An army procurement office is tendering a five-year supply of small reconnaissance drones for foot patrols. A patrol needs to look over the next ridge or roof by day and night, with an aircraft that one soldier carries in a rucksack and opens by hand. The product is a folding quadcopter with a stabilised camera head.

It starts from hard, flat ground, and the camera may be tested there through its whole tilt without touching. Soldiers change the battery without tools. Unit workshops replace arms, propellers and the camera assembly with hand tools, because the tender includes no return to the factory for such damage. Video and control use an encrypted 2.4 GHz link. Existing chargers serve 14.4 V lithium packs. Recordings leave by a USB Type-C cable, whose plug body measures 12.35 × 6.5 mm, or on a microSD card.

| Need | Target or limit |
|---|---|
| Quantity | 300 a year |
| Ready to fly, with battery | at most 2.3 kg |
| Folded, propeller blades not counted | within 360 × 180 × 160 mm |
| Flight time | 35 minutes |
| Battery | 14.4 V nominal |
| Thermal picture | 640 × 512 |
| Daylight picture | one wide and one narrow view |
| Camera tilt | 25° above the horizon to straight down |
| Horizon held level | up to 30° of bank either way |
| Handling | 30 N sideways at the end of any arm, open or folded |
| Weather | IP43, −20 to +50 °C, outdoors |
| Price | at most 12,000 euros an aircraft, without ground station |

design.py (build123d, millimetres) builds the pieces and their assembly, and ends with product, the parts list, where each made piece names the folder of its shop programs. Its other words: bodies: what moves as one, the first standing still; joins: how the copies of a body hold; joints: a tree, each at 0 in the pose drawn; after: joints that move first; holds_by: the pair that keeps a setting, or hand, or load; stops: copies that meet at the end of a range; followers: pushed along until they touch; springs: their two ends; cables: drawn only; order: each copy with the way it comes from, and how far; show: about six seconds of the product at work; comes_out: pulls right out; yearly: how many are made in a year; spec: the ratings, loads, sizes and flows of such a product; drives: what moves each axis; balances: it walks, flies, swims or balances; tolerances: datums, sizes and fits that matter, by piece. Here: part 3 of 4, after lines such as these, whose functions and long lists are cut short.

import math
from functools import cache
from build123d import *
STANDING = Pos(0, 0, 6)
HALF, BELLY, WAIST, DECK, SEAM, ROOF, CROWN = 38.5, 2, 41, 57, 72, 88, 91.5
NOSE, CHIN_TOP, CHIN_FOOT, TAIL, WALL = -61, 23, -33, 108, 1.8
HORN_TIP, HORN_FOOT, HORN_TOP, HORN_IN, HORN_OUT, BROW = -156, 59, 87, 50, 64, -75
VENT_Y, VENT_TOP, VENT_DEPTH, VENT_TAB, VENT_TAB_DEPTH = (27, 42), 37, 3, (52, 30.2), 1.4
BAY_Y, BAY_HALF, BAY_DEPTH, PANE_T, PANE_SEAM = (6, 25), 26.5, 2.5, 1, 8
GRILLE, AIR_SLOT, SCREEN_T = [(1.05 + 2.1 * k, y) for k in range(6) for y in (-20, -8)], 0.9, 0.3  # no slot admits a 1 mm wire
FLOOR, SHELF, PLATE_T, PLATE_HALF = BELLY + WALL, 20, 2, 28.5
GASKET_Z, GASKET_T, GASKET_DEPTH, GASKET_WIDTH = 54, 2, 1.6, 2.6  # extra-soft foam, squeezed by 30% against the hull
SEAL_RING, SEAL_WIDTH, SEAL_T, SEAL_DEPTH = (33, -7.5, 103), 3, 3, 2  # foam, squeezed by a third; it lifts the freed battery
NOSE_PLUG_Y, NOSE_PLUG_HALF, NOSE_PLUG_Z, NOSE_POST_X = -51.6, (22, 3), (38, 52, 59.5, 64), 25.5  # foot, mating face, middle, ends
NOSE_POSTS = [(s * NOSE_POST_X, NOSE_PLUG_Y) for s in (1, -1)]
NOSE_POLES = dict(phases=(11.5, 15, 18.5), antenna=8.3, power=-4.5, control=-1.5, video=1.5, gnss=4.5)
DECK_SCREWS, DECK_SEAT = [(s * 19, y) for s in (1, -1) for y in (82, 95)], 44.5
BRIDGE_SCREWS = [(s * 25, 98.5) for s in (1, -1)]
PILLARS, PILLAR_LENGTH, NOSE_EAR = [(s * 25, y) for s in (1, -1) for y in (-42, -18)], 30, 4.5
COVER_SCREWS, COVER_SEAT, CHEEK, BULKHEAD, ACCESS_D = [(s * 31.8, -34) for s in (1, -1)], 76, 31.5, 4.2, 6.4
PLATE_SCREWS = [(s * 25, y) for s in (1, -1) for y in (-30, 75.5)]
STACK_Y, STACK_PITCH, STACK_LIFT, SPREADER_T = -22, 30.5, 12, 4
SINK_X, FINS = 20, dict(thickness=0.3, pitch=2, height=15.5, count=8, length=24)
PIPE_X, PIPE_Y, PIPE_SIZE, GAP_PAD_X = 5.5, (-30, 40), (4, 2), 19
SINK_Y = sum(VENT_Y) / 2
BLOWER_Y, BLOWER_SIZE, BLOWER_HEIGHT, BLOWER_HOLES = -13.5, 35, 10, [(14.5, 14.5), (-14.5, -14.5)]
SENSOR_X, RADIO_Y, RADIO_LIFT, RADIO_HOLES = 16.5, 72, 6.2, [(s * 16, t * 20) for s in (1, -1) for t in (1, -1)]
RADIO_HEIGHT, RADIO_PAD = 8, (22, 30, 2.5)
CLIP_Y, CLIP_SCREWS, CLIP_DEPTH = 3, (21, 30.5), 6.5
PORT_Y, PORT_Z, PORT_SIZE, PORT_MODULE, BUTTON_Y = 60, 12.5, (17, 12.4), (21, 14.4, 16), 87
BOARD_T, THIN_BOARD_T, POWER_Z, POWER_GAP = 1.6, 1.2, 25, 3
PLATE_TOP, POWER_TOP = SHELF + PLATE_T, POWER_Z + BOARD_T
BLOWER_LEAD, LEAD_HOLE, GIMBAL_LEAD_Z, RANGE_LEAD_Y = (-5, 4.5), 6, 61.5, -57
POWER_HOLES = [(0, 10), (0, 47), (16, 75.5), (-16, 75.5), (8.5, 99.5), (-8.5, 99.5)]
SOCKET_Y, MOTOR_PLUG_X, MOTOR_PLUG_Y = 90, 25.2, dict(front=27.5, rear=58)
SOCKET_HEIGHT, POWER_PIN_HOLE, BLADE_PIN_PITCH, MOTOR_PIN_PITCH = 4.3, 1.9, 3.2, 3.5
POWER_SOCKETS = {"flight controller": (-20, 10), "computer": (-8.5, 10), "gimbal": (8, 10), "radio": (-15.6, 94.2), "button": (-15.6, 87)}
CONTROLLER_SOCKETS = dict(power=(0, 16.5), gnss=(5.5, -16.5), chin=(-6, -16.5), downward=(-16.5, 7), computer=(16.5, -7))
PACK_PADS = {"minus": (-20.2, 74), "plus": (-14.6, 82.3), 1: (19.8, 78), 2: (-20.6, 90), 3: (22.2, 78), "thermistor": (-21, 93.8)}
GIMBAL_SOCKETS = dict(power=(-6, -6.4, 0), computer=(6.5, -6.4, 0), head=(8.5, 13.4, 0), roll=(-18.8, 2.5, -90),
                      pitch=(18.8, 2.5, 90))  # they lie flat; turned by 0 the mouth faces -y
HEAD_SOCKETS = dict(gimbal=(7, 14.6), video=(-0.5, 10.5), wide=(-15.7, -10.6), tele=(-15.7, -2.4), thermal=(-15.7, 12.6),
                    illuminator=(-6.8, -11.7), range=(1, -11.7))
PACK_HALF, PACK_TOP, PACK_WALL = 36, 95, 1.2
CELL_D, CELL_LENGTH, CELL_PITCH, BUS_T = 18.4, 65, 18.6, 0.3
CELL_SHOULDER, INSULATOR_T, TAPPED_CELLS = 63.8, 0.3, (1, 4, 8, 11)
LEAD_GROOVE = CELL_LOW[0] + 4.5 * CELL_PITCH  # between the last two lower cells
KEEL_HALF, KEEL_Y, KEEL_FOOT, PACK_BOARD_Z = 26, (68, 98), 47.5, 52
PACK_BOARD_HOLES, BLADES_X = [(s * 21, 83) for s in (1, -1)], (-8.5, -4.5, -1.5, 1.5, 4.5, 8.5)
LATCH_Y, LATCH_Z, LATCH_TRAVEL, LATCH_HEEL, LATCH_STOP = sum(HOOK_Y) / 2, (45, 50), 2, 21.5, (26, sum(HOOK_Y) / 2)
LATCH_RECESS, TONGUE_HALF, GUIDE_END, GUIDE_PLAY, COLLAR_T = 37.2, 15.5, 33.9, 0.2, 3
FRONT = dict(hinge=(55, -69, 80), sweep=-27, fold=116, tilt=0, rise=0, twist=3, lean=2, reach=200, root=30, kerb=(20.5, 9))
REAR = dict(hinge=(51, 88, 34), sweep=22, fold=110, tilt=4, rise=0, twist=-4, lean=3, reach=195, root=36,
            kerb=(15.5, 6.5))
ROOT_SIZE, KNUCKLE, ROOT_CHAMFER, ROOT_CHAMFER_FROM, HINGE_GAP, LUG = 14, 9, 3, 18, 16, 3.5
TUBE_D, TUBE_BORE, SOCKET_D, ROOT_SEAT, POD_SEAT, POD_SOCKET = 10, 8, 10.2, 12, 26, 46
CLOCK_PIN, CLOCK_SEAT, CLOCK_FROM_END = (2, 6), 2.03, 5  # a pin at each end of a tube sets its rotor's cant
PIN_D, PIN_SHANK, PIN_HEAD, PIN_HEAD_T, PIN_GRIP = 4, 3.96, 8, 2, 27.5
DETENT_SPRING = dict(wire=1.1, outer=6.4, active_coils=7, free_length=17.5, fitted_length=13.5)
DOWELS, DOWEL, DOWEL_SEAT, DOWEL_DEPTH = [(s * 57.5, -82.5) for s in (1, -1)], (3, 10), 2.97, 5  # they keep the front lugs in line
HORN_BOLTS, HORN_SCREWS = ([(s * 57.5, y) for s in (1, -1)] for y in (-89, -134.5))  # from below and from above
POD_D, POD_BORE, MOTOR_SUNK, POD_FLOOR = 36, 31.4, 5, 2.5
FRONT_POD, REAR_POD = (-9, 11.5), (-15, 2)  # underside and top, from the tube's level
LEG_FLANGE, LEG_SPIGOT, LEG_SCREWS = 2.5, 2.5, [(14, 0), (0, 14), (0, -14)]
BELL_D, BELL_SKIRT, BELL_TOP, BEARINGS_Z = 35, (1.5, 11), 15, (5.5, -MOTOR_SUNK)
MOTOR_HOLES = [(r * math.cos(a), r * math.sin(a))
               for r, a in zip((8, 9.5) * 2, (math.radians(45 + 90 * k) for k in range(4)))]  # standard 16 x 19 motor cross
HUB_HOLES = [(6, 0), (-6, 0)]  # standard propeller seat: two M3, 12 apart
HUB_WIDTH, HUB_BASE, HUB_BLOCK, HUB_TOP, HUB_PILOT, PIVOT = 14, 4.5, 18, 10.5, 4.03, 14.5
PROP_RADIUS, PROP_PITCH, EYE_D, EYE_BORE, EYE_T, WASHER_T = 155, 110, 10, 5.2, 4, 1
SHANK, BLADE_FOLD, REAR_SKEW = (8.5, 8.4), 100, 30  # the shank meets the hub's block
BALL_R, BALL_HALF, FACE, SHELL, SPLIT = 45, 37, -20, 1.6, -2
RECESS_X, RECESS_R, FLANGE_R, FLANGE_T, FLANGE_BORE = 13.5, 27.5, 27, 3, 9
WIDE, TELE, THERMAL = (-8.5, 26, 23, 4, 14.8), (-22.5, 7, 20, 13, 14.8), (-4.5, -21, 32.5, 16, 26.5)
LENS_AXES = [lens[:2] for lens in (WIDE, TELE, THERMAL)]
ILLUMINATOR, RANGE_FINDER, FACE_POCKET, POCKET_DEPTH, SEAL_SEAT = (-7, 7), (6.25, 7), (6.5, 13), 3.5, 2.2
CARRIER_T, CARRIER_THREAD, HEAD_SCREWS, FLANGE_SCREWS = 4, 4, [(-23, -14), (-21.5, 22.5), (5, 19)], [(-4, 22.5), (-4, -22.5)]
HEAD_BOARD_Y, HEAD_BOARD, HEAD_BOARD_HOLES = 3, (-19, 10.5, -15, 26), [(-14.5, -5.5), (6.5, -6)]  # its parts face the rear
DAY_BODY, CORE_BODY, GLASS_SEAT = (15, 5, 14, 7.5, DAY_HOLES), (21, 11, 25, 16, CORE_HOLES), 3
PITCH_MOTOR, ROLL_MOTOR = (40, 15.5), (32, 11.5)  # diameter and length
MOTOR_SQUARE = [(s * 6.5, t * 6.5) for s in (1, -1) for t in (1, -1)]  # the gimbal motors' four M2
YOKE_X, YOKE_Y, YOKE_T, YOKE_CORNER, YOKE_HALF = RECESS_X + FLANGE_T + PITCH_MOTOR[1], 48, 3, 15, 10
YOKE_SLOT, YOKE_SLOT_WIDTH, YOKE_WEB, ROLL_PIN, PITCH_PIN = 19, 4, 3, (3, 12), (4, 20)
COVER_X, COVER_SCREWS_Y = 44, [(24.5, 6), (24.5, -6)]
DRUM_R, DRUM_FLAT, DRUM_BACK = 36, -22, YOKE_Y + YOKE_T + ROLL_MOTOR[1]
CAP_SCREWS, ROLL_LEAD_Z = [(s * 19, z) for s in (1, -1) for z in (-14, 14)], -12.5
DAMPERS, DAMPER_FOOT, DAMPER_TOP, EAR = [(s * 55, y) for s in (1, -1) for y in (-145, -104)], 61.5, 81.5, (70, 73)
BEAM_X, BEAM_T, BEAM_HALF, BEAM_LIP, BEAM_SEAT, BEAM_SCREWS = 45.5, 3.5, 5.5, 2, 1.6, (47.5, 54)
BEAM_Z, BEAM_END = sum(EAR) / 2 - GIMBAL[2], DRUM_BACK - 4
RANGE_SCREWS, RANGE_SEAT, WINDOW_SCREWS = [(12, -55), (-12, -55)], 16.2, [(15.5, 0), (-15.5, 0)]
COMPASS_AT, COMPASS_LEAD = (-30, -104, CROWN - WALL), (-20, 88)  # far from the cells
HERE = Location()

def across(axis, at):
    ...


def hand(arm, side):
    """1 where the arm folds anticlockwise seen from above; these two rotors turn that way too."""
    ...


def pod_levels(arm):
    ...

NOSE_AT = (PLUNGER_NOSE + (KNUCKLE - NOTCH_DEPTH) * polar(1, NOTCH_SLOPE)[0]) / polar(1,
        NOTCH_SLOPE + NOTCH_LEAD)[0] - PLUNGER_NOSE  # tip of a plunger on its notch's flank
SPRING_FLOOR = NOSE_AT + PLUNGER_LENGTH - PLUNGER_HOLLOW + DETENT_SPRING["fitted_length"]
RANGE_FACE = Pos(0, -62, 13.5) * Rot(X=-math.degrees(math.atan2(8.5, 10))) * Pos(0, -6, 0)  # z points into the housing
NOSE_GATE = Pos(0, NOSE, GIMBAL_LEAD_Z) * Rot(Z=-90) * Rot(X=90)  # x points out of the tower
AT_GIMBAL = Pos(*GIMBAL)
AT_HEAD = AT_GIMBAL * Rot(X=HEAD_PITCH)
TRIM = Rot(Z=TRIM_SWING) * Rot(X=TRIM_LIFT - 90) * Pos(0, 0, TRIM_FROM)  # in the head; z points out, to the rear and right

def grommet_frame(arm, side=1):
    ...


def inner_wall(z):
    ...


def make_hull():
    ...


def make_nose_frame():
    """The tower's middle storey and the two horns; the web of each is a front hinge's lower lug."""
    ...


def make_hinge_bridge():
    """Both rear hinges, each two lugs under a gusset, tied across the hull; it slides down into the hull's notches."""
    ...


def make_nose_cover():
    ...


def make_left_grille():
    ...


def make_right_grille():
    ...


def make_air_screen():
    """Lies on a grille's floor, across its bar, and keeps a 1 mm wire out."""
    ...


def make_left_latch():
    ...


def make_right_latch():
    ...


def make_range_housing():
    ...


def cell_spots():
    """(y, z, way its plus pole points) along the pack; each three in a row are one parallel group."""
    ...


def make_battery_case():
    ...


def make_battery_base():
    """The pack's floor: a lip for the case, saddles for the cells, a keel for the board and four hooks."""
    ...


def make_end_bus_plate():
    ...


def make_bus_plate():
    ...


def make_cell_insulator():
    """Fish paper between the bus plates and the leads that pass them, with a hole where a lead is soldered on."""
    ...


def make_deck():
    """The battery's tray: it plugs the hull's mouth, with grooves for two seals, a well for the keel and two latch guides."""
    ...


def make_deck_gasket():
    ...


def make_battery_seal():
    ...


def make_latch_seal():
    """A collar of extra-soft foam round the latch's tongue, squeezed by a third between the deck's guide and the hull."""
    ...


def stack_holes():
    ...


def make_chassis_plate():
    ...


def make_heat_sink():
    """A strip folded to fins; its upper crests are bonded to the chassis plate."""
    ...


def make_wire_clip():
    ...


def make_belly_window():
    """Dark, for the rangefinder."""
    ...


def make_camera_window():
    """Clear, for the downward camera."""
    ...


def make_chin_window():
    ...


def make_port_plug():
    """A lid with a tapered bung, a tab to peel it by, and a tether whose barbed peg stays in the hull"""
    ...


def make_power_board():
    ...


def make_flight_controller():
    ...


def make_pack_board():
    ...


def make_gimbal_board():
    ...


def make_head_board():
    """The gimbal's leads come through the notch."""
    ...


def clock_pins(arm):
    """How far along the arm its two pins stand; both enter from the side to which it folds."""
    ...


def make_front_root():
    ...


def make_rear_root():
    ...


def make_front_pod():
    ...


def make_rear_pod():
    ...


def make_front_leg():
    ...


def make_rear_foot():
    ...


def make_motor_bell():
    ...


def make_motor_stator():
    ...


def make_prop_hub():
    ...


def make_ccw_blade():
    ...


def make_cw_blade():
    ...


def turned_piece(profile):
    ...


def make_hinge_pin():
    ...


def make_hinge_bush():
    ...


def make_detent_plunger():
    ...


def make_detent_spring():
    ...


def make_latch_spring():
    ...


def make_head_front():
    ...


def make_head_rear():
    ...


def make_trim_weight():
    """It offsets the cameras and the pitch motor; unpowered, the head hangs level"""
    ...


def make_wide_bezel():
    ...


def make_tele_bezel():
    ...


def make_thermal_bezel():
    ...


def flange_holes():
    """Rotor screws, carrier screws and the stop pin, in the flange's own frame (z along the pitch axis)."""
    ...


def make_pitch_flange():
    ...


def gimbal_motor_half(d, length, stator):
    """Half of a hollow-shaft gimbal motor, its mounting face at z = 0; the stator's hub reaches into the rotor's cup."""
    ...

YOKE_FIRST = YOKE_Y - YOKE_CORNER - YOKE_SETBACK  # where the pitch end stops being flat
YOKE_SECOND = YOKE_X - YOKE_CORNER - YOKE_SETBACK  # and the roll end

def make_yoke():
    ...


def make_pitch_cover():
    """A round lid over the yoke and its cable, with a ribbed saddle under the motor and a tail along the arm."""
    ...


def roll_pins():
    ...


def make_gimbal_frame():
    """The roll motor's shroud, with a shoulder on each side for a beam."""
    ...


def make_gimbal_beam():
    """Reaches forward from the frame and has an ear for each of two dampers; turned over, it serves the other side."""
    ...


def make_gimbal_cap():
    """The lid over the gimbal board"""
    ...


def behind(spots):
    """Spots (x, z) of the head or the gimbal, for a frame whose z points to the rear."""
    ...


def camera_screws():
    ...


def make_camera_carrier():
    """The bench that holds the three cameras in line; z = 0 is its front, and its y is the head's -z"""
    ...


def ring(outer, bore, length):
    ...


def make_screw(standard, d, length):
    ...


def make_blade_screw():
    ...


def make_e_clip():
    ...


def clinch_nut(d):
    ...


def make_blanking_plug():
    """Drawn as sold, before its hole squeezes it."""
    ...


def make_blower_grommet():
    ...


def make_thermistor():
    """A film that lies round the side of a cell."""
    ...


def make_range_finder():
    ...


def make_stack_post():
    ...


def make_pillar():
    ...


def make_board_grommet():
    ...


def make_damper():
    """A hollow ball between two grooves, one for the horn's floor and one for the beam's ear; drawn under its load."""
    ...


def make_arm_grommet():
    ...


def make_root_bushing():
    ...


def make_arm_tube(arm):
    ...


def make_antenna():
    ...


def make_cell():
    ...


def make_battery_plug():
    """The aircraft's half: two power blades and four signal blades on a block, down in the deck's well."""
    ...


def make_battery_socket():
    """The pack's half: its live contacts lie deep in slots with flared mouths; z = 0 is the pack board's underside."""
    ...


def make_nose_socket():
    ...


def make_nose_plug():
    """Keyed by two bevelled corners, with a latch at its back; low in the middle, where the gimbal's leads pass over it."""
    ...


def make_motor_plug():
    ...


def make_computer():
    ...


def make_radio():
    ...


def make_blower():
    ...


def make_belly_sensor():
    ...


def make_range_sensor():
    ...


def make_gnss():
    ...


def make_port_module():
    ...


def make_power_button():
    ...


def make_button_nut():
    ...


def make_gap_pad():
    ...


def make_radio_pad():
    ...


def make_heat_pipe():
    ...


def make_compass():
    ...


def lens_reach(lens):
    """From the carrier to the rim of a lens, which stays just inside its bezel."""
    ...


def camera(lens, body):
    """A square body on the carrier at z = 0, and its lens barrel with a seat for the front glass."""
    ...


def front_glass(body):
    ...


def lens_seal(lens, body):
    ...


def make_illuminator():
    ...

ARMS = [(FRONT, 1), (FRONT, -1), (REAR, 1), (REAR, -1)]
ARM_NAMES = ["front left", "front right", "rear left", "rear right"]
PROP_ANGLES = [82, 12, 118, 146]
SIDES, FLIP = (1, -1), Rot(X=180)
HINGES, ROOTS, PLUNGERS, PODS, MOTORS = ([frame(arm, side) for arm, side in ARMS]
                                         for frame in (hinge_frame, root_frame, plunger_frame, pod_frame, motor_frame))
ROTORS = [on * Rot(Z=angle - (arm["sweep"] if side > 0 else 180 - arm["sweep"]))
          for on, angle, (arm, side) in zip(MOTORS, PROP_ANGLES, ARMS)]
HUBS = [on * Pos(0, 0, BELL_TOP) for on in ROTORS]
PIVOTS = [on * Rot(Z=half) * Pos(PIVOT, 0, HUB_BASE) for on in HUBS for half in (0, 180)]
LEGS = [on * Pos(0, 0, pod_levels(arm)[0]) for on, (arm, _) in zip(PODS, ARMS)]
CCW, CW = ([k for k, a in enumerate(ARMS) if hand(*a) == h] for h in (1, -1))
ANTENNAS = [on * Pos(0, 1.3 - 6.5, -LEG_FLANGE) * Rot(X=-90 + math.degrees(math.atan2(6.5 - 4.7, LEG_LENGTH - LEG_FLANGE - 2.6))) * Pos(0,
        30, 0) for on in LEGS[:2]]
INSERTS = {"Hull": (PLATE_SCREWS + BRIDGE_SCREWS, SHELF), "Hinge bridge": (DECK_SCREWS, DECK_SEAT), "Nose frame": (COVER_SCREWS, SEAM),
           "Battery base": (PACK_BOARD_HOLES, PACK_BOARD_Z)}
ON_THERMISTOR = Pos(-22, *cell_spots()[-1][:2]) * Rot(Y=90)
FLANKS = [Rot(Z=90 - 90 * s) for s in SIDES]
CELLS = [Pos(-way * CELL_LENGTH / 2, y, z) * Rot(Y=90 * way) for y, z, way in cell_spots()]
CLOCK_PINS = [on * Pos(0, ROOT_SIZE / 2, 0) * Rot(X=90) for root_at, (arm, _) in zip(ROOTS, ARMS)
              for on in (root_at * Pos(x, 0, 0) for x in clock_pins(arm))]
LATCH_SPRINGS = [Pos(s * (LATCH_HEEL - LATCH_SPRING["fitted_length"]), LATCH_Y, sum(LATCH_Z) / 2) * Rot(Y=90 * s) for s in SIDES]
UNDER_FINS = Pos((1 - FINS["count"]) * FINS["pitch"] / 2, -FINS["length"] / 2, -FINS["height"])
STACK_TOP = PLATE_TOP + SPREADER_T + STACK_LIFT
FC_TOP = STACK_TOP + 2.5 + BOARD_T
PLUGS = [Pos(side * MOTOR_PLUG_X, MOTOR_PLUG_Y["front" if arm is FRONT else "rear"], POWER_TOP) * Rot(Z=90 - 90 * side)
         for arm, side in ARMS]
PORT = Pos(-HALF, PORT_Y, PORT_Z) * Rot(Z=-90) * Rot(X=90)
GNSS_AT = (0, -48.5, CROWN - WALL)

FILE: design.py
BEAMS = [AT_GIMBAL * Pos(0, 0, BEAM_Z) * Rot(Y=90 - 90 * s) for s in SIDES]
ON_FLANGE = AT_HEAD * across("x", RECESS_X)
ON_CARRIER = AT_HEAD * across("y", SPLIT - CARRIER_T)
ON_FACE = AT_HEAD * across("y", FACE)
ON_YOKE = AT_GIMBAL * across("x", YOKE_X)
ON_ROLL = AT_GIMBAL * Pos(0, YOKE_Y + YOKE_T, 0) * Rot(X=-90)
ON_DRUM = AT_GIMBAL * Pos(0, DRUM_BACK, 0) * Rot(X=-90)
BEHIND_CARRIER = AT_HEAD * Pos(0, SPLIT, 0) * Rot(X=-90)
ON_HEAD_BOARD, ON_GIMBAL_BOARD = AT_HEAD * Pos(0, HEAD_BOARD_Y, 0) * Rot(X=-90), ON_DRUM * Pos(0, 0, 5)
ON_CONTROLLER = Pos(0, STACK_Y, STACK_TOP + 2.5)


def bus_frame(first, side, turned_over):
    """On the ends of the cells from the first on; a plate whose first cell lies in the lower row is turned over."""
    y, z, _ = cell_spots()[first]
    x = side * (CELL_LENGTH + BUS_T) / 2
    return across("x", x) * Pos(y, z) * Rot(X=180 * turned_over) * Pos(0, 0, -BUS_T / 2)


def at(on, spots, z=0, turn=HERE):
    return [on * Pos(u, v, z) * turn for u, v in spots]


if __name__ == "__main__":
    front_root, rear_root, front_pod, rear_pod = make_front_root(), make_rear_root(), make_front_pod(), make_rear_pod()
    front_leg, rear_foot = make_front_leg(), make_rear_foot()
    front_tube, rear_tube, stator = make_arm_tube(FRONT), make_arm_tube(REAR), make_motor_stator()
    bell, hub, ccw_blade, cw_blade = make_motor_bell(), make_prop_hub(), make_ccw_blade(), make_cw_blade()
    pin, bush, plunger, detent_spring = make_hinge_pin(), make_hinge_bush(), make_detent_plunger(), make_detent_spring()
    latch_spring, e_clip, grommet = make_latch_spring(), make_e_clip(), make_arm_grommet()
    outer_ring, inner_ring = ring(9, 5.7, 4), ring(5.6, 4, 4)
    insert, horn_insert = (turned_piece([(r, -4), (r + 0.5, -4), (r + 0.5, 0), (r, 0)]) for r in (1, 1.5))
    nylon_washer, wave_washer = ring(10, 5.3, WASHER_T), ring(10, 5.3, HUB_TOP - HUB_BASE - WASHER_T - EYE_T)
    blade_screw, cell, bus, end_bus = make_blade_screw(), make_cell(), make_bus_plate(), make_end_bus_plate()
    cell_ring, insulator = ring(17.6, 8, INSULATOR_T), make_cell_insulator()
    dowel, clock_pin = ring(DOWEL[0], 0, DOWEL[1]), ring(CLOCK_PIN[0], 0, CLOCK_PIN[1])
    sink, clip, antenna = make_heat_sink(), make_wire_clip(), make_antenna()
    post, board_grommet, damper = make_stack_post(), make_board_grommet(), make_damper()
    motor_plug, spacer, long_spacer = make_motor_plug(), ring(5, 2.7, POWER_GAP), ring(4, 2.2, HEAD_BOARD_Y - SPLIT)
    belly_sensor = make_belly_sensor()
    roll_pin, pillar, root_bushing, beam = ring(ROLL_PIN[0], 0, ROLL_PIN[1]), make_pillar(), make_root_bushing(), make_gimbal_beam()
    shaft_bushing = ring(FLANGE_BORE, FLANGE_BORE - 1.6, YOKE_T)
    lead_bushing = ring(LEAD_HOLE, LEAD_HOLE - 1.6, CARRIER_T)
    latch_seal, blanking_plug, stack_nut = make_latch_seal(), make_blanking_plug(), clinch_nut(3)
    board_nut, gap_pad, air_screen = clinch_nut(2.5), make_gap_pad(), make_air_screen()
    assembly = Compound(children=[
        HERE * make_hull(),  # Hull-1
        HERE * make_hinge_bridge(),  # Hinge bridge-1

        HERE * make_nose_frame(),  # Nose frame-1
        HERE * make_nose_cover(),  # Nose cover-1
        HERE * make_deck(),  # Deck-1
        Pos(0, 0, GASKET_Z) * make_deck_gasket(),  # Deck gasket-1
        Pos(0, 0, DECK - SEAL_DEPTH) * make_battery_seal(),  # Battery seal-1
        *[across("x", x) * latch_seal for x in (GUIDE_END, -GUIDE_END - COLLAR_T)],  # Latch seal
        NOSE_GATE * grommet,  # Nose grommet-1
        *[p * blanking_plug for p in at(HERE, PILLARS[::2], CROWN)],  # Blanking plug
        *[p * insert for spots, z in INSERTS.values() for p in at(HERE, spots, z)],  # Insert
        *[p * make_screw("ISO10642", 2, 6) for p in at(HERE, DECK_SCREWS, KEEL_FOOT - 0.51)],  # Deck screw
        *[p * make_screw("ISO7045", 2, 6) for p in at(HERE, BRIDGE_SCREWS, SHELF + 2.5)],  # Bridge screw
        *[p * pillar for p in at(HERE, PILLARS, PLATE_TOP)],  # Pillar
        *[p * make_screw("ISO7380", 3, 6) for p in at(HERE, PILLARS, SHELF, FLIP)],  # Pillar screw
        *[p * make_screw("ISO7380", 3, 14) for p in at(HERE, PILLARS, DECK + NOSE_EAR)],  # Nose frame screw
        *[p * make_screw("ISO4762", 2, 8) for p in at(HERE, COVER_SCREWS, COVER_SEAT)],  # Cover screw
        *[p * dowel for p in at(HERE, DOWELS, SEAM + DOWEL_DEPTH - 0.5 - DOWEL[1])],  # Hinge dowel
        *[p * horn_insert for p in (*at(HERE, HORN_SCREWS, SEAM), *at(HERE, HORN_BOLTS, SEAM, FLIP))],  # Horn insert
        *[p * make_screw("ISO4762", 3, 20) for p in at(HERE, HORN_SCREWS, HORN_TOP)],  # Horn screw
        *[p * make_screw("ISO7380", 3, 20) for p in at(HERE, HORN_BOLTS, HORN_FOOT, FLIP)],  # Horn bolt
        Pos(0, NOSE_PLUG_Y) * make_nose_socket(),  # Nose socket-1
        *[p * make_screw("TAPPING", 2.2, 9.5) for p in at(HERE, NOSE_POSTS, NOSE_PLUG_Z[0] + 2)],  # Socket screw
        Pos(0, NOSE_PLUG_Y) * make_nose_plug(),  # Nose plug-1
        HERE * make_left_grille(),  # Left grille-1
        HERE * make_right_grille(),  # Right grille-1
        *[across("x", x) * air_screen for x in (HALF - VENT_DEPTH + 1.2, VENT_DEPTH - HALF - 1.2 - SCREEN_T)],  # Air screen
        Pos(0, 0, BELLY + BAY_DEPTH - PANE_T) * make_belly_window(),  # Belly window-1
        Pos(0, 0, BELLY + BAY_DEPTH - PANE_T) * make_camera_window(),  # Camera window-1
        Pos(SENSOR_X, sum(BAY_Y) / 2, BELLY + BAY_DEPTH + WALL) * belly_sensor,  # Downward camera-1
        Pos(-SENSOR_X, sum(BAY_Y) / 2, BELLY + BAY_DEPTH + WALL) * belly_sensor,  # Downward rangefinder-1
        HERE * make_range_housing(),  # Range housing-1
        RANGE_FACE * Pos(0, 0, 1.2) * make_range_sensor(),  # Chin range sensor-1
        RANGE_FACE * make_chin_window(),  # Chin window-1
        *[p * make_screw("TAPPING", 2.2, 6.5) for p in at(RANGE_FACE, WINDOW_SCREWS, 0, FLIP)],  # Window screw
        *[p * make_screw("TAPPING", 2.2, 9.5) for p in at(HERE, RANGE_SCREWS, RANGE_SEAT, FLIP)],  # Range screw
        *[Pos(s * inner_wall(CLIP_SCREWS[0] - 3), CLIP_Y, 0) * on * clip for s, on in zip(SIDES, FLANKS)],  # Wire clip
        *[Pos(s * (HALF - 0.31), CLIP_Y, z) * Rot(Y=90 * s) * make_screw("ISO10642", 2, 8) for s in SIDES for z in CLIP_SCREWS],  # Clip screw
        PORT * Pos(0, 0, inner_wall(PORT_Z - PORT_MODULE[1] / 2) - HALF) * make_port_module(),  # Port module-1
        PORT * make_port_plug(),  # Port plug-1
        Pos(-HALF, BUTTON_Y, PORT_Z) * Rot(Y=-90) * make_power_button(),  # Power button-1
        Pos(-inner_wall(PORT_Z - 4), BUTTON_Y, PORT_Z) * Rot(Y=90) * make_button_nut(),  # Button nut-1
        Pos(0, BLOWER_Y, FLOOR) * make_blower(),  # Blower-1
        *[p * make_screw("TAPPING", 2.2, 6.5) for p in at(Pos(0, BLOWER_Y), BLOWER_HOLES, FLOOR + BLOWER_HEIGHT)],  # Blower screw
        Pos(0, RADIO_Y, FLOOR + RADIO_LIFT) * make_radio(),  # Radio-1
        *[p * make_screw("TAPPING", 2.2, 6.5) for p in at(Pos(0, RADIO_Y), RADIO_HOLES, FLOOR + RADIO_LIFT + BOARD_T)],  # Radio screw
        Pos(0, RADIO_Y, FLOOR + RADIO_LIFT + RADIO_HEIGHT) * make_radio_pad(),  # Radio pad-1
        Pos(0, 0, SHELF) * make_chassis_plate(),  # Chassis plate-1
        *[p * stack_nut for p in at(HERE, stack_holes(), SHELF, FLIP)],  # Stack nut
        *[p * board_nut for p in at(HERE, POWER_HOLES, SHELF, FLIP)],  # Board nut
        Pos(*BLOWER_LEAD, SHELF) * make_blower_grommet(),  # Blower grommet-1
        *[p * make_screw("ISO7045", 2, 6) for p in at(HERE, PLATE_SCREWS, PLATE_TOP)],  # Plate screw
        *[Pos(s * SINK_X, SINK_Y, SHELF) * Rot(Z=90) * UNDER_FINS * sink for s in SIDES],  # Heat sink
        Pos(PIPE_X, 0, SHELF) * make_heat_pipe(),  # Heat pipe-1
        Pos(GAP_PAD_X, 0, PLATE_TOP) * gap_pad,  # Gap pad-1
        Pos(-GAP_PAD_X, 0, PLATE_TOP + POWER_GAP + 0.5) * Rot(Y=180) * gap_pad,  # Gap pad-2
        *[p * spacer for p in at(HERE, POWER_HOLES, PLATE_TOP)],  # Board spacer
        Pos(0, 0, POWER_Z) * make_power_board(),  # Power board-1
        *[p * make_screw("ISO7380", 2.5, 8) for p in at(HERE, POWER_HOLES, POWER_TOP)],  # Power board screw
        Pos(0, SOCKET_Y, POWER_TOP) * make_battery_plug(),  # Battery plug-1
        *[on * motor_plug for on in PLUGS],  # Motor plug
        Pos(0, STACK_Y, PLATE_TOP) * make_computer(),  # Mission computer-1
        *[p * post for p in at(HERE, stack_holes(), PLATE_TOP + SPREADER_T)],  # Stack post
        *[p * board_grommet for p in at(HERE, stack_holes(), STACK_TOP)],  # Board grommet
        ON_CONTROLLER * make_flight_controller(),  # Flight controller-1
        *[p * make_screw("ISO7380", 3, 10) for p in at(HERE, stack_holes(), STACK_TOP + 5.6)],  # Stack screw
        Pos(*GNSS_AT) * make_gnss(),  # GNSS receiver-1
        Pos(*COMPASS_AT) * make_compass(),  # Compass-1
        HERE * make_left_latch(),  # Left latch-1
        HERE * make_right_latch(),  # Right latch-1
        *[on * latch_spring for on in LATCH_SPRINGS],  # Latch spring
        *[Pos(s * LATCH_STOP[0], LATCH_STOP[1], DECK - 2) * make_screw("TAPPING", 2.2, 9.5) for s in SIDES],  # Latch stop screw
        HERE * make_battery_case(),  # Battery case-1
        HERE * make_battery_base(),  # Battery base-1
        *[on * cell for on in CELLS],  # Cell
        *[on * Pos(0, 0, CELL_SHOULDER) * cell_ring for on in CELLS],  # Cell ring
        *[bus_frame(*place) * bus for place in ((0, 1, 0), (6, 1, 0), (3, -1, 1))],  # Bus plate
        *[bus_frame(*place) * end_bus for place in ((0, -1, 0), (9, -1, 1))],  # End bus plate
        *[across("x", x) * insulator for x in (CELL_LENGTH / 2 + BUS_T, -CELL_LENGTH / 2 - BUS_T - INSULATOR_T)],  # Cell insulator
        ON_THERMISTOR * make_thermistor(),  # Cell thermistor-1
        Pos(0, 0, PACK_BOARD_Z) * make_pack_board(),  # Pack board-1
        *[p * make_screw("ISO7045", 2, 6) for p in at(HERE, PACK_BOARD_HOLES, PACK_BOARD_Z + BOARD_T)],  # Pack board screw
        Pos(0, SOCKET_Y, PACK_BOARD_Z) * make_battery_socket(),  # Battery socket-1
        *[on * front_root for on in ROOTS[:2]],  # Front root
        *[on * rear_root for on in ROOTS[2:]],  # Rear root
        *[on * root_bushing for on in ROOTS],  # Root bushing
        *[on * turn * Pos(0, 0, ROOT_SIZE / 2) * bush for on in HINGES for turn in (HERE, FLIP)],  # Hinge bush
        *[on * Pos(0, 0, HINGE_GAP / 2 + LUG - PIN_GRIP) * pin for on in HINGES],  # Hinge pin
        *[on * Pos(0, 0, HINGE_GAP / 2 + LUG + 0.45) * Rot(Z=180) * e_clip for on in HINGES],  # Hinge clip
        *[on * Pos(0, 0, NOSE_AT) * plunger for on in PLUNGERS],  # Detent plunger
        *[on * Pos(0, 0, SPRING_FLOOR - DETENT_SPRING["fitted_length"]) * detent_spring for on in PLUNGERS],  # Detent spring
        *[grommet_frame(*a) * grommet for a in ARMS],  # Arm grommet
        *[on * across("x", ROOT_SEAT) * front_tube for on in ROOTS[:2]],  # Front tube
        *[on * across("x", ROOT_SEAT) * rear_tube for on in ROOTS[2:]],  # Rear tube
        *[on * clock_pin for on in CLOCK_PINS],  # Clocking pin
        *[on * front_pod for on in PODS[:2]],  # Front pod
        *[on * rear_pod for on in PODS[2:]],  # Rear pod
        *[on * front_leg for on in LEGS[:2]],  # Front leg
        *[on * rear_foot for on in LEGS[2:]],  # Rear foot
        *[on * antenna for on in ANTENNAS],  # Antenna
        *[p * make_screw("TAPPING", 2.2, 9.5) for on in LEGS for p in at(on, LEG_SCREWS, -LEG_FLANGE, FLIP)],  # Leg screw
        *[on * stator for on in MOTORS],  # Motor stator
        *[p * make_screw("ISO7380", 3, 6) for on in MOTORS for p in at(on, MOTOR_HOLES, -MOTOR_SUNK - POD_FLOOR, FLIP)],  # Motor screw
        *[on * Pos(0, 0, z) * outer_ring for on in MOTORS for z in BEARINGS_Z],  # Bearing outer ring
        *[on * Pos(0, 0, z) * inner_ring for on in MOTORS for z in BEARINGS_Z],  # Bearing inner ring
        *[ROTORS[k] * bell for k in CCW],  # Dark motor bell
        *[ROTORS[k] * bell for k in CW],  # Red motor bell
        *[on * Pos(0, 0, -MOTOR_SUNK - 0.62) * e_clip for on in ROTORS],  # Shaft clip
        *[HUBS[k] * hub for k in CCW],  # Dark hub
        *[HUBS[k] * hub for k in CW],  # Red hub
        *[p * make_screw("ISO7380", 3, 14) for on in HUBS for p in at(on, HUB_HOLES, HUB_TOP)],  # Hub screw
        *[on * nylon_washer for on in PIVOTS],  # Blade washer
        *[PIVOTS[2 * k + j] * Pos(0, 0, WASHER_T + EYE_T / 2) * ccw_blade for k in CCW for j in (0, 1)],  # CCW blade
        *[PIVOTS[2 * k + j] * Pos(0, 0, WASHER_T + EYE_T / 2) * cw_blade for k in CW for j in (0, 1)],  # CW blade
        *[on * Pos(0, 0, WASHER_T + EYE_T) * wave_washer for on in PIVOTS],  # Wave washer
        *[on * Pos(0, 0, HUB_TOP - HUB_BASE) * blade_screw for on in PIVOTS],  # Blade screw
        AT_GIMBAL * make_gimbal_frame(),  # Gimbal frame-1
        *[on * beam for on in BEAMS],  # Gimbal beam
        *[on * Pos(BEAM_X + BEAM_SEAT, y) * Rot(Y=90) * make_screw("TAPPING", 2.2, 6.5) for on in BEAMS for y in BEAM_SCREWS],  # Beam screw
        *[p * damper for p in at(HERE, DAMPERS, DAMPER_FOOT)],  # Damper
        *[p * roll_pin for p in at(ON_ROLL, behind(roll_pins()), -YOKE_T)],  # Roll stop pin
        ON_DRUM * FLIP * gimbal_motor_half(*ROLL_MOTOR, True),  # Roll motor stator-1
        ON_ROLL * gimbal_motor_half(*ROLL_MOTOR, False),  # Roll motor rotor-1
        *[p * make_screw("ISO7045", 2, 6) for p in at(ON_DRUM, MOTOR_SQUARE, 2)],  # Roll stator screw
        *[p * make_screw("ISO7045", 2, 6) for p in at(ON_ROLL, MOTOR_SQUARE, -YOKE_T, FLIP)],  # Roll rotor screw
        ON_GIMBAL_BOARD * make_gimbal_board(),  # Gimbal board-1
        AT_GIMBAL * make_gimbal_cap(),  # Gimbal cap-1
        *[p * make_screw("TAPPING", 2.2, 13) for p in at(ON_DRUM, CAP_SCREWS, 11.5)],  # Cap screw
        AT_GIMBAL * make_yoke(),  # Yoke-1
        *[on * shaft_bushing for on in (ON_YOKE, ON_FLANGE)],  # Shaft bushing
        ON_YOKE * FLIP * gimbal_motor_half(*PITCH_MOTOR, True),  # Pitch motor stator-1
        ON_FLANGE * Pos(0, 0, FLANGE_T) * gimbal_motor_half(*PITCH_MOTOR, False),  # Pitch motor rotor-1
        *[p * make_screw("ISO7045", 2, 6) for p in at(ON_YOKE, MOTOR_SQUARE, YOKE_T)],  # Pitch stator screw
        *[p * make_screw("ISO10642", 2, 6) for p in at(ON_FLANGE, MOTOR_SQUARE, 0.01, FLIP)],  # Pitch rotor screw
        AT_GIMBAL * make_pitch_cover(),  # Pitch cover-1
        *[p * make_screw("ISO7045", 2, 6) for p in at(ON_YOKE, COVER_SCREWS_Y, YOKE_T + 3.5)],  # Pitch cover screw
        ON_FLANGE * make_pitch_flange(),  # Pitch flange-1
        ON_FLANGE * Pos(*flange_holes()[2][0]) * ring(PITCH_PIN[0], 0, PITCH_PIN[1]),  # Pitch stop pin-1
        *[p * make_screw("ISO4762", 2, 6) for p in at(ON_FLANGE, FLANGE_SCREWS, FLANGE_T)],  # Flange screw
        BEHIND_CARRIER * Pos(0, 0, -CARRIER_T) * make_camera_carrier(),  # Camera carrier-1
        *[p * lead_bushing for p in at(BEHIND_CARRIER, behind([*LENS_AXES, RANGE_FINDER]), -CARRIER_T)],  # Lead bushing
        ON_CARRIER * Pos(*WIDE[:2]) * camera(WIDE, DAY_BODY),  # Wide camera-1
        ON_CARRIER * Pos(*WIDE[:2], lens_reach(WIDE) - GLASS_SEAT) * front_glass(DAY_BODY),  # Wide lens-1
        ON_CARRIER * Pos(*TELE[:2]) * camera(TELE, DAY_BODY),  # Tele camera-1
        ON_CARRIER * Pos(*TELE[:2], lens_reach(TELE) - GLASS_SEAT) * front_glass(DAY_BODY),  # Tele lens-1
        ON_CARRIER * Pos(*THERMAL[:2]) * camera(THERMAL, CORE_BODY),  # Thermal camera-1
        ON_CARRIER * Pos(*THERMAL[:2], lens_reach(THERMAL) - GLASS_SEAT) * front_glass(CORE_BODY),  # Thermal lens-1
        ON_CARRIER * Pos(*ILLUMINATOR) * make_illuminator(),  # Illuminator-1
        *[p * make_screw("ISO4762", 1.6, 6) for p in at(BEHIND_CARRIER, behind(camera_screws()))],  # Camera screw
        *[p * long_spacer for p in at(BEHIND_CARRIER, behind(HEAD_BOARD_HOLES))],  # Head board spacer
        ON_HEAD_BOARD * make_head_board(),  # Head board-1
        *[p * make_screw("ISO7045", 2, 10) for p in at(BEHIND_CARRIER, behind(HEAD_BOARD_HOLES), HEAD_BOARD_Y - SPLIT + THIN_BOARD_T)],  # Head board screw
        AT_HEAD * make_head_front(),  # Head front-1
        ON_FACE * Pos(*RANGE_FINDER, -POCKET_DEPTH) * make_range_finder(),  # Forward range sensor-1
        AT_HEAD * make_head_rear(),  # Head rear-1
        AT_HEAD * TRIM * make_trim_weight(),  # Trim weight-1
        AT_HEAD * TRIM * FLIP * make_screw("TAPPING", 2.2, 9.5),  # Trim screw-1
        *[p * make_screw("TAPPING", 2.2, 13) for p in at(BEHIND_CARRIER, behind(HEAD_SCREWS), 2.5)],  # Head screw
        ON_FACE * Pos(*WIDE[:2]) * make_wide_bezel(),  # Wide bezel-1
        ON_FACE * Pos(*TELE[:2]) * make_tele_bezel(),  # Tele bezel-1
        ON_FACE * Pos(*THERMAL[:2]) * make_thermal_bezel(),  # Thermal bezel-1
        *[ON_FACE * Pos(*lens[:2], lens[3] - SEAL_SEAT) * lens_seal(lens, DAY_BODY) for lens in (WIDE, TELE)],  # Lens seal
        ON_FACE * Pos(*THERMAL[:2], THERMAL[3] - SEAL_SEAT) * lens_seal(THERMAL, CORE_BODY),  # Thermal seal-1
    ])
    assembly.move(STANDING)


# Names of copies, points and ways for the product's description
def copies(name, *numbers):
    """copies("Cell", 12) gives all twelve; copies("Cell", 3, 5) the third to the fifth."""
    first, last = numbers if len(numbers) == 2 else (1, numbers[0])
    return [f"{name}-{k}" for k in range(first, last + 1)]


def inserts_of(host):
    hosts = [name for name, (spots, _) in INSERTS.items() for _ in spots]
    return [f"Insert-{k}" for k, name in enumerate(hosts, 1) if name == host]


def of_arm(name, k, each=1):
    return copies(name, each * k + 1, each * k + each)


def front_or_rear(k, front, rear=None):
    return f"Front {front}-{k + 1}" if k < 2 else f"Rear {rear or front}-{k - 1}"


def by_hand(k, name):
    return f"Dark {name}-{CCW.index(k) + 1}" if k in CCW else f"Red {name}-{CW.index(k) + 1}"


def blades_of(k):
    return of_arm("CCW blade", CCW.index(k), 2) if k in CCW else of_arm("CW blade", CW.index(k), 2)


def point(on, x=0, y=0, z=0):
    return [round(v, 3) for v in (STANDING * on * Pos(x, y, z)).position]


def way(on, x=0, y=0, z=0):
    return [round(v, 5) for v in ((on * Pos(x, y, z)).position - on.position).normalized()]


def put(names, direction=None, travel=100, **more):
    return {"put": names if isinstance(names, list) else [names], **({"from": direction, "travel": travel} if direction else {}), **more}


def group(name, *steps):
    return {"group": name, "steps": list(steps)}


def made(material, finish, *names, folder=None):
    return {name: {"folder": folder or name.lower().replace(" ", "_"), "material": material, "finish": finish} for name in names}


def bought(name, material, finish, grams, **more):
    return {"bought": name, "material": material, "finish": finish, "grams": grams, **more}


def tapped(d, pitch, spots, start, end):
    return [{"male": False, "d": d, "pitch": pitch, "from": [*spot, start], "to": [*spot, end]} for spot in spots]


def lead(d, finish, *points):
    """Each point is (body, frame, place in it, direction in it)."""
    return {"d": d, "finish": finish, "through": [[body, point(on, *place), way(on, *heading)] for body, on, place, heading in points]}


UP, DOWN, FORE, AFT, LEFT, RIGHT = [0, 0, 1], [0, 0, -1], [0, -1, 0], [0, 1, 0], [1, 0, 0], [-1, 0, 0]


def arm_run(k, across_tube, up):
    """The points of one wire from the pod's end of the tube, round the knuckle and through the grommet, in which it slides."""
    (arm, side), body = ARMS[k], f"{ARM_NAMES[k]} arm"
    h, on, gate = hand(arm, side), HINGES[k], grommet_frame(arm, side)
    aft = side * (1 if arm is FRONT else -1) * (across_tube + 0.6)
    return [(body, on, (clock_pins(arm)[1] + 2, h * across_tube, up), RIGHT), (body, on, (ROOT_SEAT + 3.5, h * across_tube, up), RIGHT),
            (body, on, (9.8 + across_tube, h * 7, up), (-0.45, h, 0)), ("frame", gate, (1, aft, up), RIGHT),
            ("frame", gate, (-3, aft, up), RIGHT)]


def tower_loop(side, x, up):
    """From a front grommet to the nose's plug: this loop takes up the arm's folding, and lets the nose be lifted."""
    top = FRONT["hinge"][2] + up
    return through(((side * x, -43, top), AFT), ((side * x, -31 + up, 69.5), DOWN),
                   ((side * x, NOSE_PLUG_Y + NOSE_PLUG_HALF[1], NOSE_PLUG_Z[3] - 2.5), FORE))


def under_nose_socket(x, heading=DOWN):
    return "frame", HERE, (x, NOSE_PLUG_Y, NOSE_PLUG_Z[0]), heading


def over_nose_plug(pole):
    return "frame", HERE, (NOSE_POLES[pole], NOSE_PLUG_Y, NOSE_PLUG_Z[2]), DOWN


def phase_wire(k, n):
    (arm, side), body, step = ARMS[k], f"{ARM_NAMES[k]} arm", 1.7 * (n - 1)
    along, top = PODS[k] * Rot(Y=arm["lean"]), pod_levels(arm)[1]
    if arm is FRONT:
        start = [(body, PODS[k], (-12.5, step, top - MOTOR_SUNK), DOWN), (body, along, (-20, step, 0.5), RIGHT)]
        end = tower_loop(side, NOSE_POLES["phases"][2 - n], step)
    else:  # a loop over the power board takes up the arm's folding
        start = [(body, PODS[k], (-15.4, step, top - 3), RIGHT), (body, along, (-POD_SEAT - 1, step, -1.5), RIGHT)]
        end = through(((side * 22, 77, 35.5 + step), (-side, -0.3, 0)), ((side * 13, 67, 34.5 + step), FORE),
                      ((side * (MOTOR_PLUG_X - 2.7), MOTOR_PLUG_Y["rear"], POWER_TOP + 4.5 + step), (side, 0, 0)))
    return lead(1.6, "black rubber", *start, *arm_run(k, -1.3, step), *end)


def phase_loom(side, n):
    """From the nose's socket along the flank to a front motor's plug."""
    step, clip = 1.7 * (n - 1), sum(CLIP_SCREWS) / 2
    way_aft = through(((side * 25.5, -46.9, 28.5 + step), (side, 0.3, 0)), ((side * 33, -37, 27.5 + step), AFT),
                      ((side * 33.5, CLIP_Y - 3.5, clip + step), AFT), ((side * 33.5, CLIP_Y + 3.2, clip + step), AFT),
                      ((side * MOTOR_PLUG_X, MOTOR_PLUG_Y["front"] - 6, POWER_TOP + 4.5 + step), AFT))
    return lead(1.6, "black rubber", under_nose_socket(side * NOSE_POLES["phases"][n]), *way_aft)


def antenna_lead(k):
    side, body = ARMS[k][1], f"{ARM_NAMES[k]} arm"
    return lead(1, "grey plastic", (body, ANTENNAS[k], (0, -22, 0.8), (0, -1, 0.4)),
                (body, PODS[k], (-4, 0, FRONT_POD[0] - 1), (-0.3, 0, 1)), (body, PODS[k] * Rot(Y=FRONT["lean"]), (-16, 0, -2), RIGHT),
                *arm_run(k, 0.2, 0), *tower_loop(side, NOSE_POLES["antenna"], 0))


def antenna_loom(side):
    flank = [(31.5, -37, 24.5), (31.7, CLIP_Y - 3.5, 24.5), (31.7, CLIP_Y + 3.2, 24.5), (31, 24, 23.5), (31, 45, 23.2)]
    way_aft = through(((side * 25.5, -46.9, 24.8), (side, 0.3, 0)), *(((side * x, y, z), AFT) for x, y, z in flank),
                      ((side * 31, 70, 21.5), (0, 1, -0.2)), ((side * 27, 81.5, 18), (-side, 0.6, -0.3)),
                      ((side * 18, 84, 14.5), (-side, 0, 0)))
    return lead(1, "grey plastic", under_nose_socket(side * NOSE_POLES["antenna"]), *way_aft)


def socket_top(board_frame, thickness, at, heading=UP, body="frame"):
    """A cable's point in the plug that stands in a socket."""
    return body, board_frame, (*at, thickness + SOCKET_HEIGHT), heading


def on_power_board(name, heading=UP):
    return socket_top(Pos(0, 0, POWER_Z), BOARD_T, POWER_SOCKETS[name], heading)


def on_controller(name):
    return socket_top(ON_CONTROLLER, BOARD_T, CONTROLLER_SOCKETS[name], DOWN)


def on_gimbal_board(name):
    """A cable's point in the plug of a socket that lies flat."""
    x, y, turn = GIMBAL_SOCKETS[name]
    return "frame", ON_GIMBAL_BOARD * Pos(x, y, THIN_BOARD_T + 1.5) * Rot(Z=turn), (0, -2.6, 0), (0, -1, 0.5)


def into_head_board(name, start):
    """A lead comes round the head board's edge at start, and arches into its socket from the rear."""
    (u, v), (x, y) = HEAD_SOCKETS[name], start
    return [("head", ON_HEAD_BOARD, (x, y, 2.5), UP), ("head", ON_HEAD_BOARD, ((x + u) / 2, (y + v) / 2, 8.5), (u - x, v - y, 0)),
            socket_top(ON_HEAD_BOARD, THIN_BOARD_T, (u, v), (u - x, v - y, -2 * math.dist(start, (u, v))), "head")]

def motor_lead_loop(side):
    """From a gimbal motor's socket round to the board's middle, under the cap."""
    return through(((side * 25.8, -1.6, 5), (0, -1, 0.25)), ((side * 21, -5.8, 6), (-side, 0, 0)), on=ON_GIMBAL_BOARD)


def through(*points, body="frame", on=HERE):
    return [(body, on, place, heading) for place, heading in points]


def gimbal_lead(d, z, start, *ending):
    """Through the roll motor's bore, along the yoke's slot and toward the pitch motor."""
    mid = YOKE_Y + YOKE_T / 2
    bore = through(((0, DRUM_BACK + 5, z), FORE), on=AT_GIMBAL)
    slot = through(((0, YOKE_Y + 7, z), FORE), ((5.8, mid, z), LEFT), ((YOKE_SECOND - 2, mid, z), LEFT),
                   ((YOKE_X - 8.3, YOKE_Y - 8.3, z), (1, -1, 0)),
                   ((YOKE_X + 2.2, YOKE_FIRST - 5, z), (0.25, -1, 0)), ((YOKE_X + 5.6, 12, z), (0.1, -1, 0)), body="yoke", on=AT_GIMBAL)
    return lead(d, "black plastic", *start, *bore, *slot, *ending)


def into_head(z, socket):
    """Through the pitch motor's bore and the head board's notch."""
    return [*through(((YOKE_X + 6, 6, z), FORE), ((YOKE_X, 0, z), RIGHT), body="yoke", on=AT_GIMBAL),
            *through(((RECESS_X + 1, 0.5, z), RIGHT), body="head", on=AT_HEAD), *into_head_board(socket, (8, -z))]


def tower_run(pole, x):
    """From the gimbal's cap through the nose's grommet, and in a loop to the nose's plug."""
    return [*through(((x, NOSE - 2, GIMBAL_LEAD_Z), AFT), ((x, NOSE + 11, GIMBAL_LEAD_Z), AFT), ((x, -39.5, 68), UP),
                     ((NOSE_POLES[pole], -45.5, 74), FORE)), over_nose_plug(pole)]


def gnss_lead():
    """From the receiver to the nose's plug, in a loop that lets the nose be lifted"""
    x = GNSS_AT[0] + 6
    loop = through(((x, GNSS_AT[1] + 8, GNSS_AT[2] - 7), DOWN), ((x, -33.5, 76), (0, 1, -0.4)), ((x, -26.5, 65), DOWN),
                   ((x, -33, 58.5), FORE), ((x, -39.5, 65), UP), ((x, -45.5, 73), FORE))
    return lead(1.5, "grey plastic", *loop, over_nose_plug("gnss"))


def blower_loop():
    """Slack on the blower's lid, to thread the lead through the chassis plate before that is lowered"""
    (x, y), lid = BLOWER_LEAD, FLOOR + BLOWER_HEIGHT
    z = lid + 1.5
    return through(((x, BLOWER_Y + 14, lid), (0, -1, 0.5)), ((x + 3, BLOWER_Y, z), FORE), ((x + 3, -22, z), FORE),
                   ((x - 1.5, -26.5, z), RIGHT), ((x - 6, -22, z), AFT), ((x - 9, y - 4, z), AFT), ((x - 5, y, z), LEFT))


def backward(points):
    return [(body, on, place, [-v for v in heading]) for body, on, place, heading in reversed(points)]


def pack_lead(d, finish, cell, side, lane, pad):
    """From a bus plate, outside the insulator and through the groove under the cells to the pack board."""
    y, z, _ = cell_spots()[cell]
    x, low, toward = side * (CELL_LENGTH / 2 + BUS_T + 0.9), DECK + PACK_WALL + 2.2, math.copysign(1, LEAD_GROOVE - y)
    return lead(d, finish, *through(((x, y, z), (0, toward, -0.4)), ((x, LEAD_GROOVE + lane - 4 * toward, low + 3), (0, toward, -1)),
                                    ((side * 30, LEAD_GROOVE + lane, low), (-side, 0, 0)),
                                    ((*PACK_PADS[pad], PACK_BOARD_Z + BOARD_T), DOWN), body="battery"))


def head_lead(d, finish, name, spot, edge, start=SPLIT - CARRIER_T):
    """From a camera or sensor, through the carrier and round the head board's edge."""
    x, z = spot
    points = [((x, y, z), AFT) for y in sorted({start, SPLIT})]
    return lead(d, finish, *through(*points, body="head", on=AT_HEAD), *into_head_board(name, edge))


def harness():
    side, top = PLATE_TOP + 5.5, FC_TOP + SOCKET_HEIGHT + 4  # the computer's sockets; over the flight controller's
    return [
        *[phase_wire(k, n) for k in range(4) for n in range(3)],
        *[phase_loom(s, n) for s in SIDES for n in range(3)],
        *[antenna_lead(k) for k in range(2)],
        *[antenna_loom(s) for s in SIDES],
        pack_lead(1.2, "black plastic", TAPPED_CELLS[0], -1, -1.2, "minus"),  # flat insulated copper straps, 6 x 1.2, drawn round
        pack_lead(1.2, "red plastic", TAPPED_CELLS[3], -1, 1.2, "plus"),
        *[pack_lead(0.7, "white plastic", TAPPED_CELLS[n], side, 0.8 * (n - 2), n) for n, side in ((1, 1), (2, -1), (3, 1))],
        lead(0.5, "black plastic", ("battery", ON_THERMISTOR, (CELL_D / 2 + 0.6, 0, 2), (1, 0.5, 0)),
             *through(((*PACK_PADS["thermistor"], PACK_BOARD_Z + BOARD_T), DOWN), body="battery")),
        gimbal_lead(1.3, 1.2, [on_gimbal_board("head")], *into_head(1.2, "gimbal")),
        gimbal_lead(1, 0, backward(tower_run("video", 1.6)), *into_head(0, "video")),
        gimbal_lead(1.2, -1.2, [on_gimbal_board("pitch"), *motor_lead_loop(1), *through(((5, 0.5, 6), (-1, 0.2, 0)), on=ON_GIMBAL_BOARD)],
                    *through(((YOKE_X + 5, 8, -1.2), FORE), ((YOKE_X, 2.2, -1.6), RIGHT), body="yoke", on=AT_GIMBAL)),
        lead(1.2, "black plastic", on_gimbal_board("roll"), *motor_lead_loop(-1), *through(((-4, 9, 6), (1, 1, 0)), on=ON_GIMBAL_BOARD),
             *through(((0, DRUM_BACK + 5, ROLL_LEAD_Z), FORE), ((0, DRUM_BACK, ROLL_LEAD_Z), FORE), on=AT_GIMBAL)),
        head_lead(0.8, "grey plastic", "range", RANGE_FINDER, (-1, -16.5), FACE + POCKET_DEPTH),
        head_lead(0.4, "#c8781e plastic", "wide", WIDE[:2], (-13, -20)),
        head_lead(0.4, "#c8781e plastic", "tele", TELE[:2], (-22.5, -4)),
        head_lead(0.4, "#c8781e plastic", "thermal", THERMAL[:2], (-10, 27.5)),
        head_lead(0.6, "red plastic", "illuminator", ILLUMINATOR, (-6.8, -16.5), SPLIT),
        lead(1.6, "red plastic", on_gimbal_board("power"), *tower_run("power", -1.8)),
        lead(1.2, "black plastic", on_gimbal_board("computer"), *tower_run("control", 0.1)),
        gnss_lead(),
        lead(1, "grey plastic", *through(((COMPASS_AT[0], COMPASS_AT[1] + 5, COMPASS_LEAD[1]), AFT),
                                         *(((COMPASS_LEAD[0], y, COMPASS_LEAD[1]), AFT) for y in (BROW - 2, BROW + WALL + 1)),
                                         ((GNSS_AT[0] - 10.5, GNSS_AT[1] - 7, GNSS_AT[2] - 5.5), LEFT))),
        lead(1.6, "red plastic", under_nose_socket(NOSE_POLES["power"]),
             *through(((-3, -45, 32.5), AFT), ((7, -4, 36), (0, 1, 0.2))), on_power_board("gimbal", (0, 0.5, -1))),
        *[lead(d, "black plastic", under_nose_socket(NOSE_POLES[pole]), *through(((NOSE_POLES[pole], -43, side), AFT)))
          for d, pole in ((1.2, "control"), (1, "video"))],
        lead(1.5, "grey plastic", under_nose_socket(NOSE_POLES["gnss"]),
             *through(((8, -47.5, 32.5), (1, 0.6, 0)), ((13, -45.5, 42), UP), ((9.5, -42, top + 1), (-1, 1, 0))), on_controller("gnss")),
        lead(1.6, "red plastic", on_power_board("computer"),
             *through(((-8, 4.5, POWER_TOP + 9), FORE), ((-7, -3, PLATE_TOP + 8), (0, -0.5, -1)))),
        lead(1.6, "grey plastic", on_power_board("flight controller"),
             *through(((-13, 9, FC_TOP), (0.3, 0, 1)), ((-4, 1, top - 0.5), (0.5, -1, 0))), on_controller("power")),
        lead(1.2, "grey plastic", ("frame", RANGE_FACE, (0, 2, 4.5), (0, 1, 1)),
             *through(((0, RANGE_LEAD_Y, 22), UP), ((0, RANGE_LEAD_Y, 25), UP), ((-8, -46, 38), (0, 0.2, 1)),
                      ((-6.5, -42, top), AFT)),
             on_controller("chin")),
        lead(1.2, "grey plastic", *through(((20.5, -29, side), LEFT), ((26, -29, PLATE_TOP + 11), UP), ((26, -29, FC_TOP + 2), UP),
                                           ((21, -29, top), RIGHT)), on_controller("computer")),
        lead(1.2, "grey plastic", *through(((-SENSOR_X - 6, 15, 10), RIGHT), ((-30, 8, 13), (0, -1, 0.2)),
                                           ((-30.5, -1.5, 16.5), (0, -0.6, 1)), ((-30, -5, 24), (0, -0.5, 1)), ((-25, -11, FC_TOP), UP),
                                           ((-21, -13, top), LEFT)), on_controller("downward")),
        lead(1, "red plastic", *blower_loop(), *through(((*BLOWER_LEAD, SHELF + 1), UP), ((*BLOWER_LEAD, PLATE_TOP + 1), UP),
                                                        ((BLOWER_LEAD[0], -1, side), FORE))),
        lead(1.2, "grey plastic", *through(((SENSOR_X + 6, 15, 10), LEFT), ((30, 8, 13), (0, -1, 0.2)), ((30.5, -1.5, 16.5), (0, -0.6, 1)),
                                           ((30, -5, 24), (-0.2, -0.6, 1)), ((20.5, -13.5, side), RIGHT))),
        lead(1.6, "black plastic", *through(((-2, RADIO_Y - 16, 14.5), FORE), ((-9, 46.5, 15), RIGHT), ((-24, 46, 15.5), RIGHT),
                                            ((-31.5, 45.5, 22), (-0.1, -0.2, 1)),
                                            ((-31, 20, 37), FORE), ((-28, 0, 36), (0.2, -1, -0.2)), ((-26, -7, 31), (0.3, -1, -0.5)),
                                            ((-20.5, -13.5, side), LEFT))),
        lead(1.2, "black plastic", *through(((-33.5, PORT_Y - 6, PORT_Z + PORT_MODULE[1] / 2), UP), ((-30, 40, 33), FORE),
                                            ((-29.5, 10, 39), FORE), ((-30, -18, 31), (0.1, -1, -0.3)), ((-20.5, -28, side), LEFT))),
        lead(1.2, "red plastic", *through(((-18, RADIO_Y + 15, 15.5), RIGHT), ((-22.5, 91, 20), UP), ((-20.4, 95.5, 28), UP)),
             on_power_board("radio", LEFT)),
        lead(0.8, "red plastic", *through(((-HALF + 9, BUTTON_Y, PORT_Z), LEFT), ((-22, 86, 21), (0.2, 0, 1)), ((-20.1, 87, 28), UP)),
             on_power_board("button", LEFT)),
    ]


GREY, DARK, BLACK = "#858b8e paint", "#3c4046 paint", "#222428 plastic"
ANODISED, RED = "#1b1c20 anodised aluminium", "#b4232f anodised aluminium"
ALUMINIUM, STRONG_ALUMINIUM, STAINLESS = "aluminium 6061-T6", "aluminium 7075-T6", "stainless steel 420"
MOTOR = "brushless outrunner motor 2807, 600 rpm/V, 14.4 V 15 A, 12 slots 14 poles"
ROLL_UNIT, PITCH_UNIT = (f"direct-drive gimbal motor {d} x {length}, 14.4 V 0.4 A, hollow shaft, two ball bearings, magnetic encoder"
                         for d, length in (ROLL_MOTOR, PITCH_MOTOR))
WIDE_UNIT, TELE_UNIT = (f"12 MP USB camera module with H.264 encoder, sealed {angle} degree M12 lens, 3.3 V 0.9 W" for angle in (82, 28))
THERMAL_UNIT = "thermal camera core 640 x 512, sealed 14 mm germanium lens, 32 degrees, 3.3 V 1 W"
BLADE_CONNECTOR = "battery blade connector 60 A, 2 power and 4 signal poles"
NOSE_CONNECTOR = "latching mixed-pole connector, 6 power poles 15 A, 2 coaxial and 16 signal poles"


def stowed(k):
    """The rotor turned across its arm, and its blades laid back along it."""
    (arm, side), name = ARMS[k], ARM_NAMES[k]
    skew = 0 if arm is FRONT else REAR_SKEW * side
    now = PROP_ANGLES[k] - (arm["sweep"] if side > 0 else 180 - arm["sweep"])
    return {f"{name} rotor": (90 - skew - now + 180) % 360 - 180, f"{name} blade 1": 90, f"{name} blade 2": -90}


def folded(k):
    return {**stowed(k), f"{ARM_NAMES[k]} fold": ARMS[k][0]["fold"]}


def spun(turns):
    """All four rotors after so many turns, each where its blades can be laid back."""
    return {f"{name} rotor": 360 * turns * hand(*ARMS[k]) + stowed(k)[f"{name} rotor"] for k, name in enumerate(ARM_NAMES)}


def arm_joints(k):
    (arm, side), name = ARMS[k], ARM_NAMES[k]
    return [{"name": f"{name} fold", "type": "hinge", "on": "frame", "moves": f"{name} arm", "at": point(ROOTS[k]),
             "axis": way(ROOTS[k], z=1), "range": [0, arm["fold"]],
             "after": {**stowed(k), **(folded(k + 2) if arm is FRONT else {})},
             "holds_by": [f"Detent plunger-{k + 1}", front_or_rear(k, "root")], "lifted": True},
            {"name": f"{name} detent", "type": "slide", "on": "frame", "moves": f"{name} plunger", "at": point(PLUNGERS[k], z=NOSE_AT),
             "axis": way(PLUNGERS[k], z=1), "range": [-0.4, 1.1]},
            {"name": f"{name} rotor", "type": "hinge", "on": f"{name} arm", "moves": f"{name} rotor", "at": point(ROTORS[k]),
             "axis": way(ROTORS[k], z=1)},
            *[{"name": f"{name} blade {j + 1}", "type": "hinge", "on": f"{name} rotor", "moves": f"{name} blade {j + 1}",
               "at": point(PIVOTS[2 * k + j]), "axis": way(ROTORS[k], z=1),
               "range": [-BLADE_FOLD, BLADE_FOLD], "holds_by": [f"Wave washer-{2 * k + j + 1}", blades_of(k)[j]]} for j in (0, 1)]]


def arm_bodies(k):
    name = ARM_NAMES[k]
    return {f"{name} arm": [*(front_or_rear(k, n) for n in ("root", "tube", "pod")), front_or_rear(k, "leg", "foot"),
                            f"Motor stator-{k + 1}", f"Root bushing-{k + 1}", *of_arm("Hinge bush", k, 2), *of_arm("Leg screw", k, 3),
                            *of_arm("Motor screw", k, 4), *of_arm("Clocking pin", k, 2),
                            *of_arm("Bearing outer ring", k, 2), *([f"Antenna-{k + 1}"] if k < 2 else [])],
            f"{name} plunger": [f"Detent plunger-{k + 1}"],
            f"{name} rotor": [by_hand(k, "motor bell"), by_hand(k, "hub"), f"Shaft clip-{k + 1}",
                              *(c for n in ("Bearing inner ring", "Hub screw", "Blade washer", "Wave washer", "Blade screw")
                                for c in of_arm(n, k, 2))],
            **{f"{name} blade {j + 1}": [blades_of(k)[j]] for j in (0, 1)}}
